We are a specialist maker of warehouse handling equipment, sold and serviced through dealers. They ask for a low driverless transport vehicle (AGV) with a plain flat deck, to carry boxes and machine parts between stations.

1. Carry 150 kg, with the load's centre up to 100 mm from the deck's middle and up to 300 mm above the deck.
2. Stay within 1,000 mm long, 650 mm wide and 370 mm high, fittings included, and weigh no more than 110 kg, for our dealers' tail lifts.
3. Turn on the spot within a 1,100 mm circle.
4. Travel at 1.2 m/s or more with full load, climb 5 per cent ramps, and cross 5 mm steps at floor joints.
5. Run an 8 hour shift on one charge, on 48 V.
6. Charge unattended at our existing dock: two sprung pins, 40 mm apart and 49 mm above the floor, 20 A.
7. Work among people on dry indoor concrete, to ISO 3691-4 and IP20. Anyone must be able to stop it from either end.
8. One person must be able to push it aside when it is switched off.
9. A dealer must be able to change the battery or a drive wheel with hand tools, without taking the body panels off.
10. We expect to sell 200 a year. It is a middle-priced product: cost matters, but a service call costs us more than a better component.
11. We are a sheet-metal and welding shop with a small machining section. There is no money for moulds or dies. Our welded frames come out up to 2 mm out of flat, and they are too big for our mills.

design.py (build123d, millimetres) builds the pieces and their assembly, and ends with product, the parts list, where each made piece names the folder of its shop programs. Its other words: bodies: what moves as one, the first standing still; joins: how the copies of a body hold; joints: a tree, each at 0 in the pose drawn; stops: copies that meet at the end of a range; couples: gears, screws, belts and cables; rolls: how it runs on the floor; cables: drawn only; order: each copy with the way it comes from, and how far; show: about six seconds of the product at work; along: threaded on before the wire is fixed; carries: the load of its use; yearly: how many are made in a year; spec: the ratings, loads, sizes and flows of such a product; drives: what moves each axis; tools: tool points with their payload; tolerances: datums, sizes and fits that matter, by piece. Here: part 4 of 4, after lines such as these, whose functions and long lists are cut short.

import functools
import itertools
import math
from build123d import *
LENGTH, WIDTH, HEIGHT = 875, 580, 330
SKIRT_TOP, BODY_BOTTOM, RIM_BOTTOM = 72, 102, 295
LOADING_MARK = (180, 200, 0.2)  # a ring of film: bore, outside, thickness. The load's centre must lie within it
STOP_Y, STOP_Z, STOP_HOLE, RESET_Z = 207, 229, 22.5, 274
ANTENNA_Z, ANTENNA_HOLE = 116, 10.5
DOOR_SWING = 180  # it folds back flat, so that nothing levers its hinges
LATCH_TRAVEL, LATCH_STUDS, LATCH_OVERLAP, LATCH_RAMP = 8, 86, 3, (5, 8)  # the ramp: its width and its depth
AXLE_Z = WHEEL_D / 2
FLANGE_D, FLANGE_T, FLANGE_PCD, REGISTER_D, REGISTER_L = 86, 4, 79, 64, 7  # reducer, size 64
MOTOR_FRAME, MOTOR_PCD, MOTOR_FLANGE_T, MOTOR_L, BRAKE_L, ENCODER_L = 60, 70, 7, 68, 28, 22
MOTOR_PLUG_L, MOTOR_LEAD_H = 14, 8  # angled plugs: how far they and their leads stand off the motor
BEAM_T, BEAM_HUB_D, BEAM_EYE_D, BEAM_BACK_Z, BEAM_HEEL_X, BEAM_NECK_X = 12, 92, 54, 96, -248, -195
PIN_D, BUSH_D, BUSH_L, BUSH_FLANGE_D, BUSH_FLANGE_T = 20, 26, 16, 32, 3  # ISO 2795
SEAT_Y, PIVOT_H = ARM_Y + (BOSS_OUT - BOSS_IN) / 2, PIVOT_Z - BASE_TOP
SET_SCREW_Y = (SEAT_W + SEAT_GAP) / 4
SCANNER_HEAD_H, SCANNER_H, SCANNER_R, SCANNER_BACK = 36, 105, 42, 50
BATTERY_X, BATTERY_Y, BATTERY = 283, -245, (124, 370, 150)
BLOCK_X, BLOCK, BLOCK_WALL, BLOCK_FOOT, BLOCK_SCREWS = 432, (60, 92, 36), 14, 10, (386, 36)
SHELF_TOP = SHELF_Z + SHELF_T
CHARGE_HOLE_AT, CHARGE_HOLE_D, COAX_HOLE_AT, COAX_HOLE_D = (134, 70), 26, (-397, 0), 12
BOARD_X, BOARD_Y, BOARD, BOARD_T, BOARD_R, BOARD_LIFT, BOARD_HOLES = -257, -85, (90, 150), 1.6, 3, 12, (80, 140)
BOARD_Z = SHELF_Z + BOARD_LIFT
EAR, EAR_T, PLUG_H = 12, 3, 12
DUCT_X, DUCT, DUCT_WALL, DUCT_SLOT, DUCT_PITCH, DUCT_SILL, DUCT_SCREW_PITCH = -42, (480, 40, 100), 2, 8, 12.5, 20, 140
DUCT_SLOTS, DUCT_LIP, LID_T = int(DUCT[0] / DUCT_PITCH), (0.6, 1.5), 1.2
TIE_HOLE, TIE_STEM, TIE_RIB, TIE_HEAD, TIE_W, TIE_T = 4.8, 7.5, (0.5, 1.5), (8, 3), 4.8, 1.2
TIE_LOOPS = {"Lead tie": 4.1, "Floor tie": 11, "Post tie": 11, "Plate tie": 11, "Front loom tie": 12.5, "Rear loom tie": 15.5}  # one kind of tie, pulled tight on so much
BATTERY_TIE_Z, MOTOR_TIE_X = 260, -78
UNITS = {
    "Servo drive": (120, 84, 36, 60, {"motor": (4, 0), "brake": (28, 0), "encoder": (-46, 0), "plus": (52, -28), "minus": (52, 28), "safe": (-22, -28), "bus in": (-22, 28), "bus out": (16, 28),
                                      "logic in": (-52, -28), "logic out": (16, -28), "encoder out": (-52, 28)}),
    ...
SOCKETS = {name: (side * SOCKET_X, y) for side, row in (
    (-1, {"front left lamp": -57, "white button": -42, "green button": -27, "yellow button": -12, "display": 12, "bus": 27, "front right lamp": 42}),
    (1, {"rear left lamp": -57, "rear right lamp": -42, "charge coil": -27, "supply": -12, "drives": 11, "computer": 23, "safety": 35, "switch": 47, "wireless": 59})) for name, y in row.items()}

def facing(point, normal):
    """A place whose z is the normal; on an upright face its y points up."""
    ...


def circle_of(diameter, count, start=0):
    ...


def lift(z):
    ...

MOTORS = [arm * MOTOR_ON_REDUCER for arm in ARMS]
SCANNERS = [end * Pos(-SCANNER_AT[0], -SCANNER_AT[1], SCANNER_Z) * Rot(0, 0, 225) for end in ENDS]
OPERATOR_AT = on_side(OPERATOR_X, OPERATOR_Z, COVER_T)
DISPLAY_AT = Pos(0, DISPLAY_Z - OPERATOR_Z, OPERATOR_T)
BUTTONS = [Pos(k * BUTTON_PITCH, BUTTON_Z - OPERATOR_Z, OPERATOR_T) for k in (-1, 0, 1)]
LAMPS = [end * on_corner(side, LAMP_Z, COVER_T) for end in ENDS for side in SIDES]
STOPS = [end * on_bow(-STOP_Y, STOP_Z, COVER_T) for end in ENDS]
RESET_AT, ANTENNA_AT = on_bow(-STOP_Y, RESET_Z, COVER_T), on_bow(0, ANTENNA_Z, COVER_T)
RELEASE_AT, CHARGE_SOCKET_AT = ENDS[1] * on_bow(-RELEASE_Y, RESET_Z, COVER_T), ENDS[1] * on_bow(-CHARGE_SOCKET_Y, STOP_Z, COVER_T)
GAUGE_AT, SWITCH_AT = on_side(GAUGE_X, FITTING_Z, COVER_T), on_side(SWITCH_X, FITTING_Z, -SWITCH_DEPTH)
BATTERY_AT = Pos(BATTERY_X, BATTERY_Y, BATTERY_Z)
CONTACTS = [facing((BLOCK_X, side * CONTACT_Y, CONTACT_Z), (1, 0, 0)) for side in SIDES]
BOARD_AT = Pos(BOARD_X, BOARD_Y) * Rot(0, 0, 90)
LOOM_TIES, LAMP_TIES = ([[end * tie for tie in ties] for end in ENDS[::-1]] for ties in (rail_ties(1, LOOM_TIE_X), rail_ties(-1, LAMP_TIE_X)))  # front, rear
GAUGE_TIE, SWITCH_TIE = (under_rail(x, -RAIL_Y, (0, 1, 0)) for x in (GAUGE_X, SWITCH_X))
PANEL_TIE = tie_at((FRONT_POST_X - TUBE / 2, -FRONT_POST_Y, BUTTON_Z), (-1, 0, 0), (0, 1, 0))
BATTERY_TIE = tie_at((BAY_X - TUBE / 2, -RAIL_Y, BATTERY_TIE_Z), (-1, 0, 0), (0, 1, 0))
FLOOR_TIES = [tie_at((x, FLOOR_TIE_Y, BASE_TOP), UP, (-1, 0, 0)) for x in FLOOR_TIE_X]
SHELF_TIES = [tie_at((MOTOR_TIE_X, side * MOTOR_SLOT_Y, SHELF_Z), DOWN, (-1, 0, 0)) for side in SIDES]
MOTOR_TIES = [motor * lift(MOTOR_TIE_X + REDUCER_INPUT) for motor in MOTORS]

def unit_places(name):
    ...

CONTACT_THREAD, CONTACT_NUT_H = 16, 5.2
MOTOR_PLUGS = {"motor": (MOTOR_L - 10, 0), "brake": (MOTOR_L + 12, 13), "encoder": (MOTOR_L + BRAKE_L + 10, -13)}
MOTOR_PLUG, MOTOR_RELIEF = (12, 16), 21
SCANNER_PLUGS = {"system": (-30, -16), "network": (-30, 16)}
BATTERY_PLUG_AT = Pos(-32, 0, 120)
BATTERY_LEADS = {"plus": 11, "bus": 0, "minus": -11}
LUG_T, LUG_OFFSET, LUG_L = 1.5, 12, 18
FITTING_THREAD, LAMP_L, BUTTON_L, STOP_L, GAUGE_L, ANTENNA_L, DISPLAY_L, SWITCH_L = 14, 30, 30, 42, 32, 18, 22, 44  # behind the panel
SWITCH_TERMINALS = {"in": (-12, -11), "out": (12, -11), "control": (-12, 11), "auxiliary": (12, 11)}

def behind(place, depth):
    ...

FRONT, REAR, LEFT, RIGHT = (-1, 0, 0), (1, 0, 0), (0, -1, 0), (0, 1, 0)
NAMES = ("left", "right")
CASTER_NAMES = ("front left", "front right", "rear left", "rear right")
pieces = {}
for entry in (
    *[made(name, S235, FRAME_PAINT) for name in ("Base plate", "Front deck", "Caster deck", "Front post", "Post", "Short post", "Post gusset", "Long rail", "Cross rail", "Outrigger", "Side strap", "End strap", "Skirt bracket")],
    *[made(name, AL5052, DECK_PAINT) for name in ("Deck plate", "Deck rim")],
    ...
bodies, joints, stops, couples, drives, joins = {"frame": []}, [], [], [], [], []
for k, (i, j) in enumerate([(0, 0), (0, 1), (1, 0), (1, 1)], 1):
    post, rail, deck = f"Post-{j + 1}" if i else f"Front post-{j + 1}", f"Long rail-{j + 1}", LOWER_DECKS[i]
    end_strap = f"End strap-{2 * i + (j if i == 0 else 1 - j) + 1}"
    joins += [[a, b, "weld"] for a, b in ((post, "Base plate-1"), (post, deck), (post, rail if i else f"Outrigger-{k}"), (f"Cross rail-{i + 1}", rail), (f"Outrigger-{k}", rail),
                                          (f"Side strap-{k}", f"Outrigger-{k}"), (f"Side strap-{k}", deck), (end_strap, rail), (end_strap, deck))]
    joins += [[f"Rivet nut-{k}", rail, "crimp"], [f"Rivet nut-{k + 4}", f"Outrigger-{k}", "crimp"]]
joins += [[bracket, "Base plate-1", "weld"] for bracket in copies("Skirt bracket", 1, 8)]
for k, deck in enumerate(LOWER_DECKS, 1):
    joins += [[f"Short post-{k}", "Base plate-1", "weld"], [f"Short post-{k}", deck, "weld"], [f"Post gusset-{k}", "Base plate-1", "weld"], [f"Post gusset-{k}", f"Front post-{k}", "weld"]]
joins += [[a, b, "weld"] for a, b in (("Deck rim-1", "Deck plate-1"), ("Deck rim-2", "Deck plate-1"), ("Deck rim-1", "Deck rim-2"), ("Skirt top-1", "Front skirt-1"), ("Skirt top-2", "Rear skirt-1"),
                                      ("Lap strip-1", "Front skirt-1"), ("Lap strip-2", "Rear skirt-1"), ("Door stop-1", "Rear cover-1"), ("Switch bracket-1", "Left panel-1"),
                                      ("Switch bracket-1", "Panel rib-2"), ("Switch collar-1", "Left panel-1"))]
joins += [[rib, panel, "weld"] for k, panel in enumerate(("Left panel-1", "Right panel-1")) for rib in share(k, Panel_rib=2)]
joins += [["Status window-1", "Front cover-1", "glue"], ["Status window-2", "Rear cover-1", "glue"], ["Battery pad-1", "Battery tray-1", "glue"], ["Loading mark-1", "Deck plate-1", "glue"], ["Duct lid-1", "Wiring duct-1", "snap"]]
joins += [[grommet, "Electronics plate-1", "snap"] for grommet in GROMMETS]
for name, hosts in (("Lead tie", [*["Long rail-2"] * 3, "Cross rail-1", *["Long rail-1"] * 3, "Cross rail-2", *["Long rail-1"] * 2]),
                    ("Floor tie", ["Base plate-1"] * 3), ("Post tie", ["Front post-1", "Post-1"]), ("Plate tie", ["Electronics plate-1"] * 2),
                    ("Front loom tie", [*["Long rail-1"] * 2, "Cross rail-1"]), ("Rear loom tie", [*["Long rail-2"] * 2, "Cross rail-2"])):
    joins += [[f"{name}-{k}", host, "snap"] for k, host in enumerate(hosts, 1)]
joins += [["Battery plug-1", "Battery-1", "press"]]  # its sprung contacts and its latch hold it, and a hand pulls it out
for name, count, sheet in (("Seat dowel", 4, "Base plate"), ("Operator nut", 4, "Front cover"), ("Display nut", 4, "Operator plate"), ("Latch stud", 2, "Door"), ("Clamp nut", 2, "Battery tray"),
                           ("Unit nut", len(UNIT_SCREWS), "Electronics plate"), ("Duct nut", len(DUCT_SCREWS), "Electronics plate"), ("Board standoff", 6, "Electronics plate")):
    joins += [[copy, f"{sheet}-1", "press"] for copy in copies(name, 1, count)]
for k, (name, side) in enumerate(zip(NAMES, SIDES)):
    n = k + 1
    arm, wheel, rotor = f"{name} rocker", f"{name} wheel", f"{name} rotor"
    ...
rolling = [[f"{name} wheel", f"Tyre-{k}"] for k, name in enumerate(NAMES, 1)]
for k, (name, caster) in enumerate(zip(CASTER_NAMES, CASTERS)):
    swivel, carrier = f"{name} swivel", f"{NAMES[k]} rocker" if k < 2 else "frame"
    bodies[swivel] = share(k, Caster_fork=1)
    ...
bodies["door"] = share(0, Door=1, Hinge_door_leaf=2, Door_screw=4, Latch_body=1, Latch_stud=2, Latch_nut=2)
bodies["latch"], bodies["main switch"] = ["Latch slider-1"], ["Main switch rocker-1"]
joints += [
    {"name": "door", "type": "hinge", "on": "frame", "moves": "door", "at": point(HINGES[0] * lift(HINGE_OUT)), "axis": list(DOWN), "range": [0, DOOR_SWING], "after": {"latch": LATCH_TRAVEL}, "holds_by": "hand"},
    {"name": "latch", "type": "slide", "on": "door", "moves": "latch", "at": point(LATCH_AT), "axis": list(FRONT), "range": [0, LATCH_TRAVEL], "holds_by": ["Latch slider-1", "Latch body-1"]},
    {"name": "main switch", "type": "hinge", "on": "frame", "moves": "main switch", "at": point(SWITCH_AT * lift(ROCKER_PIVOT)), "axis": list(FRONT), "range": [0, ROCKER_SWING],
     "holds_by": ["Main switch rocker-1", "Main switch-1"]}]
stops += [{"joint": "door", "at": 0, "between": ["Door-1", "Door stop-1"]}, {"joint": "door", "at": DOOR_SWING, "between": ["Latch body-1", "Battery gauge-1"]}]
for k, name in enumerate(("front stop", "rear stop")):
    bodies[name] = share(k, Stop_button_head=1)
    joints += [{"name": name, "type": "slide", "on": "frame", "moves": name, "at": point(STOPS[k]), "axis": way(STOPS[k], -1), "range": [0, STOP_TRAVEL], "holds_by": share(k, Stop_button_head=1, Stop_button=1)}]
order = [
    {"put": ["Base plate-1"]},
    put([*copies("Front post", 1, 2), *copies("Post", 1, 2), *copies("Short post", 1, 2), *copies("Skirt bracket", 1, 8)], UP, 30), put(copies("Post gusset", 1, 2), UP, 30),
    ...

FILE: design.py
# ---------------------------------------------------------------- wiring
BEND = 3.5  # a bend's radius in diameters
MAIN_PLUS, MAIN_MINUS = (5, "#c0281e plastic"), (5, "black rubber")  # 6 mm2, 50 A
DRIVE_PLUS, DRIVE_MINUS = (4.5, "#c0281e plastic"), (4.5, "black rubber")  # 4 mm2, 36 A peak
THIN_PLUS, THIN_MINUS = (3, "#c0281e plastic"), (3, "black rubber")  # 1.5 mm2
MOTOR_CABLE, SUPPLY, CONTROL = (6.5, "#e8701a plastic"), (4, "#2a4fa0 plastic"), (3.5, "grey plastic")  # 4 x 1.5 mm2; 2 x 0.75 mm2; 0.25 mm2 cores
SAFETY, BUS, ETHERNET = (4, "#e8c21a plastic"), (4, "#7a3f9a plastic"), (4.5, "#2f9a55 plastic")
ENCODER, COAX, CHARGER = (4.5, "#3f7a45 plastic"), (3, "black rubber"), (6.5, "black rubber")  # the last: 2 x 2.5 mm2
BRANCH = (3.5, "#2a4fa0 plastic")  # 2 x 0.33 mm2, the largest wire for the XH sockets; fused at 2 A or less

DUCT_FRONT, DUCT_TOP = DUCT_X - DUCT[0] / 2, SHELF_TOP + DUCT[2]
SLOT_X = [DUCT_X + (k - (DUCT_SLOTS - 1) / 2) * DUCT_PITCH for k in range(DUCT_SLOTS)]
ARCH_Z, ARCH_RISE, APPROACH_Y = (190, DUCT_TOP - 8), 0.3, 45  # leads from plugs further out arch higher, over the nearer ones
LANES = itertools.cycle([(y, SHELF_TOP + z) for z in range(10, 40, 5) for y in range(-15, 20, 5)])  # where the leads lie in the duct
BEHIND_BATTERY = Vector(BATTERY_X + BATTERY[0] / 2 + 30, BATTERY_Y + BATTERY[1] + 20, RESET_Z)
MOTOR_LOOP_X, MOTOR_LEADS = -45, {"motor": (0, -112), "brake": (120, -136), "encoder": (-120, -152)}  # how far round their ties, and where they rise through the plate


def port(unit, name, k=0):
    return [(unit_places(unit)[k] * Pos(*UNITS[unit][4][name], UNITS[unit][2] + PLUG_H)).position]


def socket(name):
    return [(lift(BOARD_Z + BOARD_T) * BOARD_AT * Pos(*SOCKETS[name])).position]


def tail(place, length):
    """The straight that leaves a plug."""
    return [place.position, (place * lift(length)).position]


def fitted(place, depth, length=20, shift=0):
    return tail(behind(place, depth) * Pos(shift, 0), length)


def terminal(name, length=20):
    return fitted(SWITCH_AT * Pos(*SWITCH_TERMINALS[name]), SWITCH_L + PLUG_H, length)


def battery_lead(name):
    """Long enough for the plug to be pulled and laid aside."""
    return tail(BATTERY_AT * BATTERY_PLUG_AT * facing((-20, -10, BATTERY_LEADS[name]), FRONT), 55)


def scanner_plug(k, name):
    return tail(SCANNERS[k] * Pos(*SCANNER_PLUGS[name], SCANNER_H + PLUG_H), 16)


def lug_end(k):
    return tail(behind(CONTACTS[k], BLOCK_WALL + CONTACT_NUT_H) * Pos(0, -LUG_OFFSET, LUG_L), 18)


def off_centre(kind, name):
    return (TIE_LOOPS[name] - kind[0]) / 2 - 0.1


def in_loop(kind, name, turn):
    """A lead's place in a tie's loop: so far round its edge, or in its middle."""
    edge = Location() if turn is None else Rot(turn, 0, 0) * lift(off_centre(kind, name))
    return lift(TIE_HEAD[1] + TIE_LOOPS[name] / 2) * edge


def tied(kind, name, ties, turn=None, reach=20):
    """The straights through a row of ties."""
    return [(tie * in_loop(kind, name, turn) * Pos(x, 0)).position for tie in ties for x in (-reach, reach)]


def rounded(corners, radius):
    """Points and directions along straight runs with round bends."""
    through = [(corners[0], (corners[1] - corners[0]).normalized())]
    for before, corner, after in zip(corners, corners[1:], corners[2:]):
        a, b = (corner - before).normalized(), (after - corner).normalized()
        half = math.radians(a.get_angle(b)) / 2
        if half > 0.01:
            middle = [(corner + (b - a).normalized() * radius * (1 / math.cos(half) - 1), (a + b).normalized())] * (half > 0.4)
            through += [(corner - a * radius * math.tan(half), a), *middle, (corner + b * radius * math.tan(half), b)]
    return [*through, (corners[-1], (corners[-1] - corners[-2]).normalized())]


def cable(kind, corners, on="frame"):
    """on: the body that carries what lies below the lower decks."""
    d, finish = kind
    return {"d": d, "finish": finish, "through": [[on if at.Z < BODY_BOTTOM else "frame", list(at), list(along)] for at, along in rounded(corners, BEND * d)]}


def linked(kind, start, end, on="frame"):
    """A short lead that arches over to a plug nearby."""
    a, b, rise = start[-1], end[-1], BEND * kind[0] + 2
    if len(start) > 1 and a.Z > b.Z + rise:
        return cable(kind, [*start, Vector(b.X, b.Y, a.Z), b], on)
    z = max(a.Z, b.Z) + rise
    return cable(kind, [*start, Vector(a.X, a.Y, z), Vector(b.X, b.Y, z), b], on)


def approach(at, radius):
    """The corner from which a lead runs level to the duct: over its plug, or below its last tie."""
    x = at.X if at.X < DUCT_FRONT - DUCT_PITCH else min(SLOT_X, key=lambda slot: abs(slot - at.X))
    y = at.Y if at.Z < DUCT_TOP else math.copysign(APPROACH_Y, at.Y)
    clear = at.Z + radius + 5 if at.Z < DUCT_TOP else 0
    return Vector(x, y, min(max(ARCH_Z[0] + radius + ARCH_RISE * abs(y), clear), ARCH_Z[1]))


def ducted(kind, start, end, on="frame"):
    """A lead that enters the duct by the nearest slot or its open front, and lies in it as far as its other plug."""
    radius, (lane, level) = BEND * kind[0], next(LANES)
    room = 2 * radius + 2
    ways = [[approach(at[-1], radius)] for at in (start, end)]
    across = abs(ways[0][0].X - ways[1][0].X) < room
    for (at,) in ways:
        lane, level = min(lane, at.Y - room) if at.Y > 0 else max(lane, at.Y + room), min(level, at.Z - room)
    for corners in ways:
        x, y, z = corners[0]
        if across:
            corners += [Vector(x, math.copysign(DUCT[1] / 4, y), z)]
        else:
            inside = x if x > DUCT_FRONT else max(x + room, SLOT_X[0])
            corners += [Vector(x, lane, z)] * (x < DUCT_FRONT) + [Vector(inside, lane, z), Vector(inside, lane, level)]
    return cable(kind, [*start, *ways[0], *ways[1][::-1], *end[::-1]], on)


def loom(name, ties, *leads, reach=20):
    """Leads that share a row of ties: each is its kind, its start, its way on from the last tie, and its end. In a thick loom the first lies in the middle."""
    core = len(leads) == 1 or len(leads) > 4
    turns = [None] * core + [360 * k / (len(leads) - core) for k in range(len(leads) - core)]
    return [way_on(kind, start + tied(kind, name, ties, turn, reach), end) for turn, (kind, start, way_on, end) in zip(turns, leads)]


def motor_lead(k, kind, name, way_on, end):
    """Tied on the motor and under the plate. The loop between the two ties takes the rocker's swing."""
    (back, across), (turn, riser) = MOTOR_PLUGS[name], MOTOR_LEADS[name]
    start = (MOTORS[k] * Pos(MOTOR_FRAME / 2 + MOTOR_LEAD_H, across, MOTOR_PLUG[1] / 2 - back)).position
    low = (MOTOR_TIES[k] * Pos(MOTOR_FRAME / 2 + MOTOR_LEAD_H, 0) * Rot(0, 0, turn) * Pos(off_centre(kind, "Plate tie"), 0)).position
    high = (SHELF_TIES[k] * in_loop(kind, "Plate tie", turn)).position
    corners = [start, Vector(MOTOR_TIE_X - 26, start.Y, start.Z), Vector(MOTOR_TIE_X - 8, low.Y, low.Z), Vector(MOTOR_LOOP_X, low.Y, low.Z), Vector(MOTOR_LOOP_X, high.Y, high.Z),
               *[Vector(riser, high.Y, z) for z in (high.Z, SHELF_TOP + 20)]]
    return way_on(kind, corners, end, f"{NAMES[k]} rocker")


def charge_lead(k, kind, way_on, end):
    """From a charging contact along the floor, and up through the grommet."""
    floor = tied(kind, "Floor tie", FLOOR_TIES, 90 - 180 * k)
    riser = (Pos(*CHARGE_HOLE_AT) * circle_of(CHARGE_HOLE_D / 2, 2, 135)[k]).position
    return way_on(kind, [*lug_end(k), *floor, riser + Vector(0, 0, floor[-1].Z), riser + Vector(0, 0, SHELF_TOP)], end)


# 48 V, 25 A lasting and 40 A fused: battery > fuse > main switch > two safety contactors in series > both servo drives; back by the minus block.
#   The first contactor charges the drives' capacitors through 22 ohm (2.5 A at most); the second bridges that resistor 0.3 s later.
# 48 V, 20 A from the dock: charging contacts > third contactor > diode > fuse > battery. The diode keeps the contacts dead, and blocks a reversed dock.
#   The socket at the rear feeds the diode's second input with no contactor, so a plug-in charger also charges a flat or switched-off robot. A flat one starts again once its main switch has been turned off and on.
#   Its plug opens the pilot contact, and so does a broken lead: the safety controller then keeps the torque off and the brakes on.
# 24 V, 3.7 A of 8 A: main switch > 7.5 A fuse > converter > IO board, whose fused sockets feed computer, safety controller, network switch, wireless client,
#   display, lamps, and the logic, encoders and brake outputs of both drives. These stay alive, and keep counting, through every stop.
#   At a low battery voltage the converter switches off until the main switch has been turned off, so that charge is left to lift the brakes.
# Each servo drive (12 A, 36 A peak) has two cables to its motor: windings and encoder. The brake's cable (24 V, 0.3 A) comes from the release module.
# Each brake is lifted by: the drive's brake output > two force-guided contacts of the brake relay in series > the release module's resting contact > brake.
#   The safety controller holds the relay's two coils and reads its mirror contacts before each start, so it applies both brakes whatever a drive does.
# For pushing by hand, 48 V ahead of the main switch > the switch's auxiliary contact (closed only when off) > the third contact of each stop button >
#   the release button, while it is held > release module (24 V, 0.6 A) > both brakes. Under power the button does nothing; letting go, or either stop button,
#   applies the brakes; and nothing draws current at rest. The robot doesn't start unless the module's signal contact shows it at rest.
# Inputs of the safety controller: both stop buttons, the reset button, both scanners (which it feeds), both encoders (passed through the drives),
#   the mirror contacts of both safety contactors and of the brake relay, the release module, and the charger's pilot. By speed and direction it limits the speed
#   and selects the scanners' fields: the longest, 2 m, at 1.4 m/s, for a braking distance of 1.5 m (any rated load, down a 5 % slope, on a floor of friction 0.5),
#   and the docking field, which the computer asks for by Ethernet, only below 0.3 m/s.
#   Its outputs hold each drive's safe torque off, both safety contactors and the brake relay. At a scanner's trip the drives brake on a watched ramp (SS1), then
#   the torque goes off and the brake relay drops; the contactors stay closed. A stop button or a fault drops the relay at once, and opens the contactors too.
# The three panel buttons are inputs of the IO board; the four lamps and the charge contactor's coil are its outputs.
# CAN: computer to left drive to right drive; to IO board and display; to the inertial sensor; to the battery. Ethernet: computer, safety controller, scanners and wireless client.
# Nothing has a fan.
# The plugs on the IO board's sockets and behind the covers' fittings aren't drawn, and the cables end there
cables = [
    # 48 V
    *loom("Post tie", [BATTERY_TIE],
          (BUS, battery_lead("bus"), ducted, port("Computer", "battery")),
          (MAIN_PLUS, battery_lead("plus"), linked, port("Fuse holder", "in")),
          (MAIN_MINUS, battery_lead("minus"), linked, port("Minus block", "battery"))),
    linked(MAIN_PLUS, terminal("in"), port("Fuse holder", "out")),
    linked(MAIN_PLUS, terminal("out", 60), port("Contactor", "in")),
    linked(MAIN_PLUS, port("Contactor", "second out"), port("Contactor", "in", 1)),
    linked(THIN_PLUS, port("Contactor", "out"), port("Precharge resistor", "in")),
    linked(THIN_PLUS, port("Precharge resistor", "out"), port("Contactor", "precharge", 1)),
    ducted(DRIVE_PLUS, port("Contactor", "out", 1), port("Servo drive", "plus")),
    ducted(DRIVE_PLUS, port("Contactor", "second out", 1), port("Servo drive", "plus", 1)),
    linked(DRIVE_PLUS, terminal("control"), port("Control fuse holder", "in")),
    ducted(THIN_PLUS, port("Control fuse holder", "out"), port("Converter", "plus")),
    linked(DRIVE_MINUS, port("Minus block", "left drive"), port("Servo drive", "minus")),
    ducted(DRIVE_MINUS, port("Minus block", "right drive"), port("Servo drive", "minus", 1)),
    ducted(THIN_MINUS, port("Minus block", "converter"), port("Converter", "minus")),
    *loom("Lead tie", [GAUGE_TIE], (SUPPLY, fitted(GAUGE_AT, GAUGE_L), ducted, port("Converter", "gauge"))),  # behind the 7.5 A fuse
    # charging
    charge_lead(0, MAIN_MINUS, ducted, port("Minus block", "charge")),
    charge_lead(1, MAIN_PLUS, linked, port("Contactor", "in", 2)),
    linked(MAIN_PLUS, port("Contactor", "out", 2), port("Charge diode", "dock")),
    ducted(MAIN_PLUS, port("Charge diode", "out"), port("Fuse holder", "charge")),
    ducted(DRIVE_MINUS, port("Charge diode", "minus"), port("Minus block", "diode")),
    ducted(CONTROL, socket("charge coil"), port("Contactor", "coil", 2)),
    # motors and brakes
    *(lead for k, name in enumerate(NAMES) for lead in (
        motor_lead(k, MOTOR_CABLE, "motor", linked, port("Servo drive", "motor", k)),
        motor_lead(k, ENCODER, "encoder", linked, port("Servo drive", "encoder", k)),
        motor_lead(k, CONTROL, "brake", ducted, port("Brake release", f"{name} brake")),
        ducted(CONTROL, port("Servo drive", "brake", k), port("Brake relay", f"{name} in")),
        ducted(CONTROL, port("Brake relay", f"{name} out"), port("Brake release", f"{name} in")))),
    ducted(SAFETY, port("Safety controller", "brake coils"), port("Brake relay", "coils")),
    ducted(CONTROL, port("Safety controller", "brake mirror"), port("Brake relay", "mirror")),
    ducted(DRIVE_PLUS, port("Fuse holder", "release"), port("Brake release", "plus")),
    ducted(THIN_MINUS, port("Minus block", "release"), port("Brake release", "minus")),
    ducted(SAFETY, port("Brake release", "signal"), port("Safety controller", "release")),
    *loom("Lead tie", [SWITCH_TIE], (CONTROL, terminal("auxiliary", 10), ducted, port("Brake release", "switch")), reach=12),
    # 24 V
    ducted(SUPPLY, port("Converter", "out"), socket("supply")),
    linked(BRANCH, socket("computer"), port("Computer", "supply")),
    ducted(BRANCH, socket("safety"), port("Safety controller", "supply")),
    ducted(BRANCH, socket("switch"), port("Network switch", "supply")),
    linked(BRANCH, socket("wireless"), port("Wireless client", "supply")),
    ducted(BRANCH, socket("drives"), port("Servo drive", "logic in", 0)),
    ducted(BRANCH, port("Servo drive", "logic out", 0), port("Servo drive", "logic in", 1)),
    # the covers' fittings and the scanners
    *loom("Post tie", [PANEL_TIE],
          (BUS, fitted(OPERATOR_AT * DISPLAY_AT, DISPLAY_L + PLUG_H, 14), linked, socket("display")),
          *[(CONTROL, fitted(OPERATOR_AT * place, BUTTON_L, 12), linked, socket(f"{colour} button")) for colour, place in zip(("white", "green", "yellow"), BUTTONS)], reach=14),
    *loom("Front loom tie", LOOM_TIES[0],
          (CONTROL, fitted(RESET_AT, BUTTON_L), ducted, port("Safety controller", "reset")),
          (CONTROL, fitted(LAMPS[0], LAMP_L), ducted, socket("front left lamp")),
          (ETHERNET, scanner_plug(0, "network"), ducted, port("Network switch", "front scanner")),
          (SAFETY, scanner_plug(0, "system"), ducted, port("Safety controller", "front scanner")),
          (SAFETY, fitted(STOPS[0], STOP_L, 12, 3), ducted, port("Safety controller", "front stop")),
          (CONTROL, fitted(STOPS[0], STOP_L, 12, -3), ducted, port("Brake release", "front stop"))),
    *loom("Rear loom tie", LOOM_TIES[1],
          (CHARGER, fitted(CHARGE_SOCKET_AT, BUTTON_L, 20, -3), linked, port("Charge diode", "socket")),
          (SAFETY, fitted(CHARGE_SOCKET_AT, BUTTON_L, 20, 4), ducted, port("Safety controller", "charger")),
          (CONTROL, [*fitted(RELEASE_AT, BUTTON_L), BEHIND_BATTERY], ducted, port("Brake release", "button")),
          (CONTROL, fitted(LAMPS[2], LAMP_L), ducted, socket("rear right lamp")),
          (ETHERNET, scanner_plug(1, "network"), ducted, port("Network switch", "rear scanner")),
          (SAFETY, scanner_plug(1, "system"), ducted, port("Safety controller", "rear scanner")),
          (SAFETY, fitted(STOPS[1], STOP_L, 12, 3), ducted, port("Safety controller", "rear stop")),
          (CONTROL, fitted(STOPS[1], STOP_L, 12, -3), ducted, port("Brake release", "rear stop"))),
    *loom("Lead tie", LAMP_TIES[0], (CONTROL, fitted(LAMPS[1], LAMP_L, 10), ducted, socket("front right lamp"))),
    *loom("Lead tie", LAMP_TIES[1], (CONTROL, fitted(LAMPS[3], LAMP_L, 10), ducted, socket("rear left lamp"))),  # under the rail, above the door's opening
    # safety
    ducted(SAFETY, port("Safety controller", "left drive"), port("Servo drive", "safe", 0)),
    linked(SAFETY, port("Safety controller", "right drive"), port("Servo drive", "safe", 1)),
    ducted(ENCODER, port("Servo drive", "encoder out", 0), port("Safety controller", "left encoder")),
    linked(ENCODER, port("Servo drive", "encoder out", 1), port("Safety controller", "right encoder")),
    *(ducted(kind, port("Safety controller", f"{which} {name}"), port("Contactor", name, k)) for k, which in enumerate(("first", "second")) for kind, name in ((SAFETY, "coil"), (CONTROL, "mirror"))),
    # data
    ducted(BUS, port("Computer", "drives"), port("Servo drive", "bus in")),
    ducted(BUS, port("Servo drive", "bus out"), port("Servo drive", "bus in", 1)),
    linked(BUS, port("Computer", "board"), socket("bus")),
    ducted(BUS, port("Computer", "inertial"), port("Inertial sensor", "bus")),
    linked(ETHERNET, port("Computer", "network"), port("Network switch", "computer")),
    linked(ETHERNET, port("Safety controller", "network"), port("Network switch", "safety")),
    ducted(ETHERNET, port("Wireless client", "network"), port("Network switch", "wireless")),
    linked(COAX, [behind(ANTENNA_AT, ANTENNA_L).position, *[Vector(*COAX_HOLE_AT, z) for z in (ANTENNA_Z, SHELF_TOP)]], port("Wireless client", "antenna")),
]

product = {
    "name": "Low-profile warehouse transport AGV, mobile robot for 150 kg",
    "yearly": 200,
    "pieces": pieces,
    "bodies": bodies,
    "joins": joins,
    "joints": joints,
    "stops": stops,
    "couples": couples,
    "drives": drives,
    "rolls": {"along": list(FRONT), "wheels": rolling},
    "tools": [{"on": "Deck plate-1", "at": [0, 0, HEIGHT], "payload_kg": 150}],
    "carries": [{"on": ["Deck plate-1"], "newtons": 1470}],
    "cables": cables,
    "order": order,
    "show": [
        {"move": {"roll": 900}, "seconds": 2.2},
        {"move": {"roll": 800, **{f"{name} swivel": 180 for name in CASTER_NAMES}}, "seconds": 0.5},
        {"move": {"roll": 0}, "seconds": 1.6},
        {"move": {"latch": LATCH_TRAVEL}, "seconds": 0.2},
        {"move": {"door": DOOR_SWING}, "seconds": 0.8},
        {"move": {"door": 0}, "seconds": 0.7},
        {"move": {"latch": 0}, "seconds": 0.2}],
    "tolerances": {
        "Rocker beam": {"general": "ISO 2768-mK", "features": [{"at": [0, AXLE_Z, BEAM_T / 2], "d": REGISTER_D, "size": "H7"}]},
        "Rocker boss": {"general": "ISO 2768-mK", "features": [{"at": [0, 0, 0], "d": BUSH_D, "size": "H7"}]},
        "Pivot seat": {"general": "ISO 2768-mK", "features": [{"at": [0, SET_SCREW_Y, PIVOT_H], "d": PIN_D, "size": "H7"}]}},
    "spec": {"size": [None, None, HEIGHT + LOADING_MARK[2]], "grams": 90000, "volts": 48, "watts": 130, "run_hours": 8, "ip": 20},
}
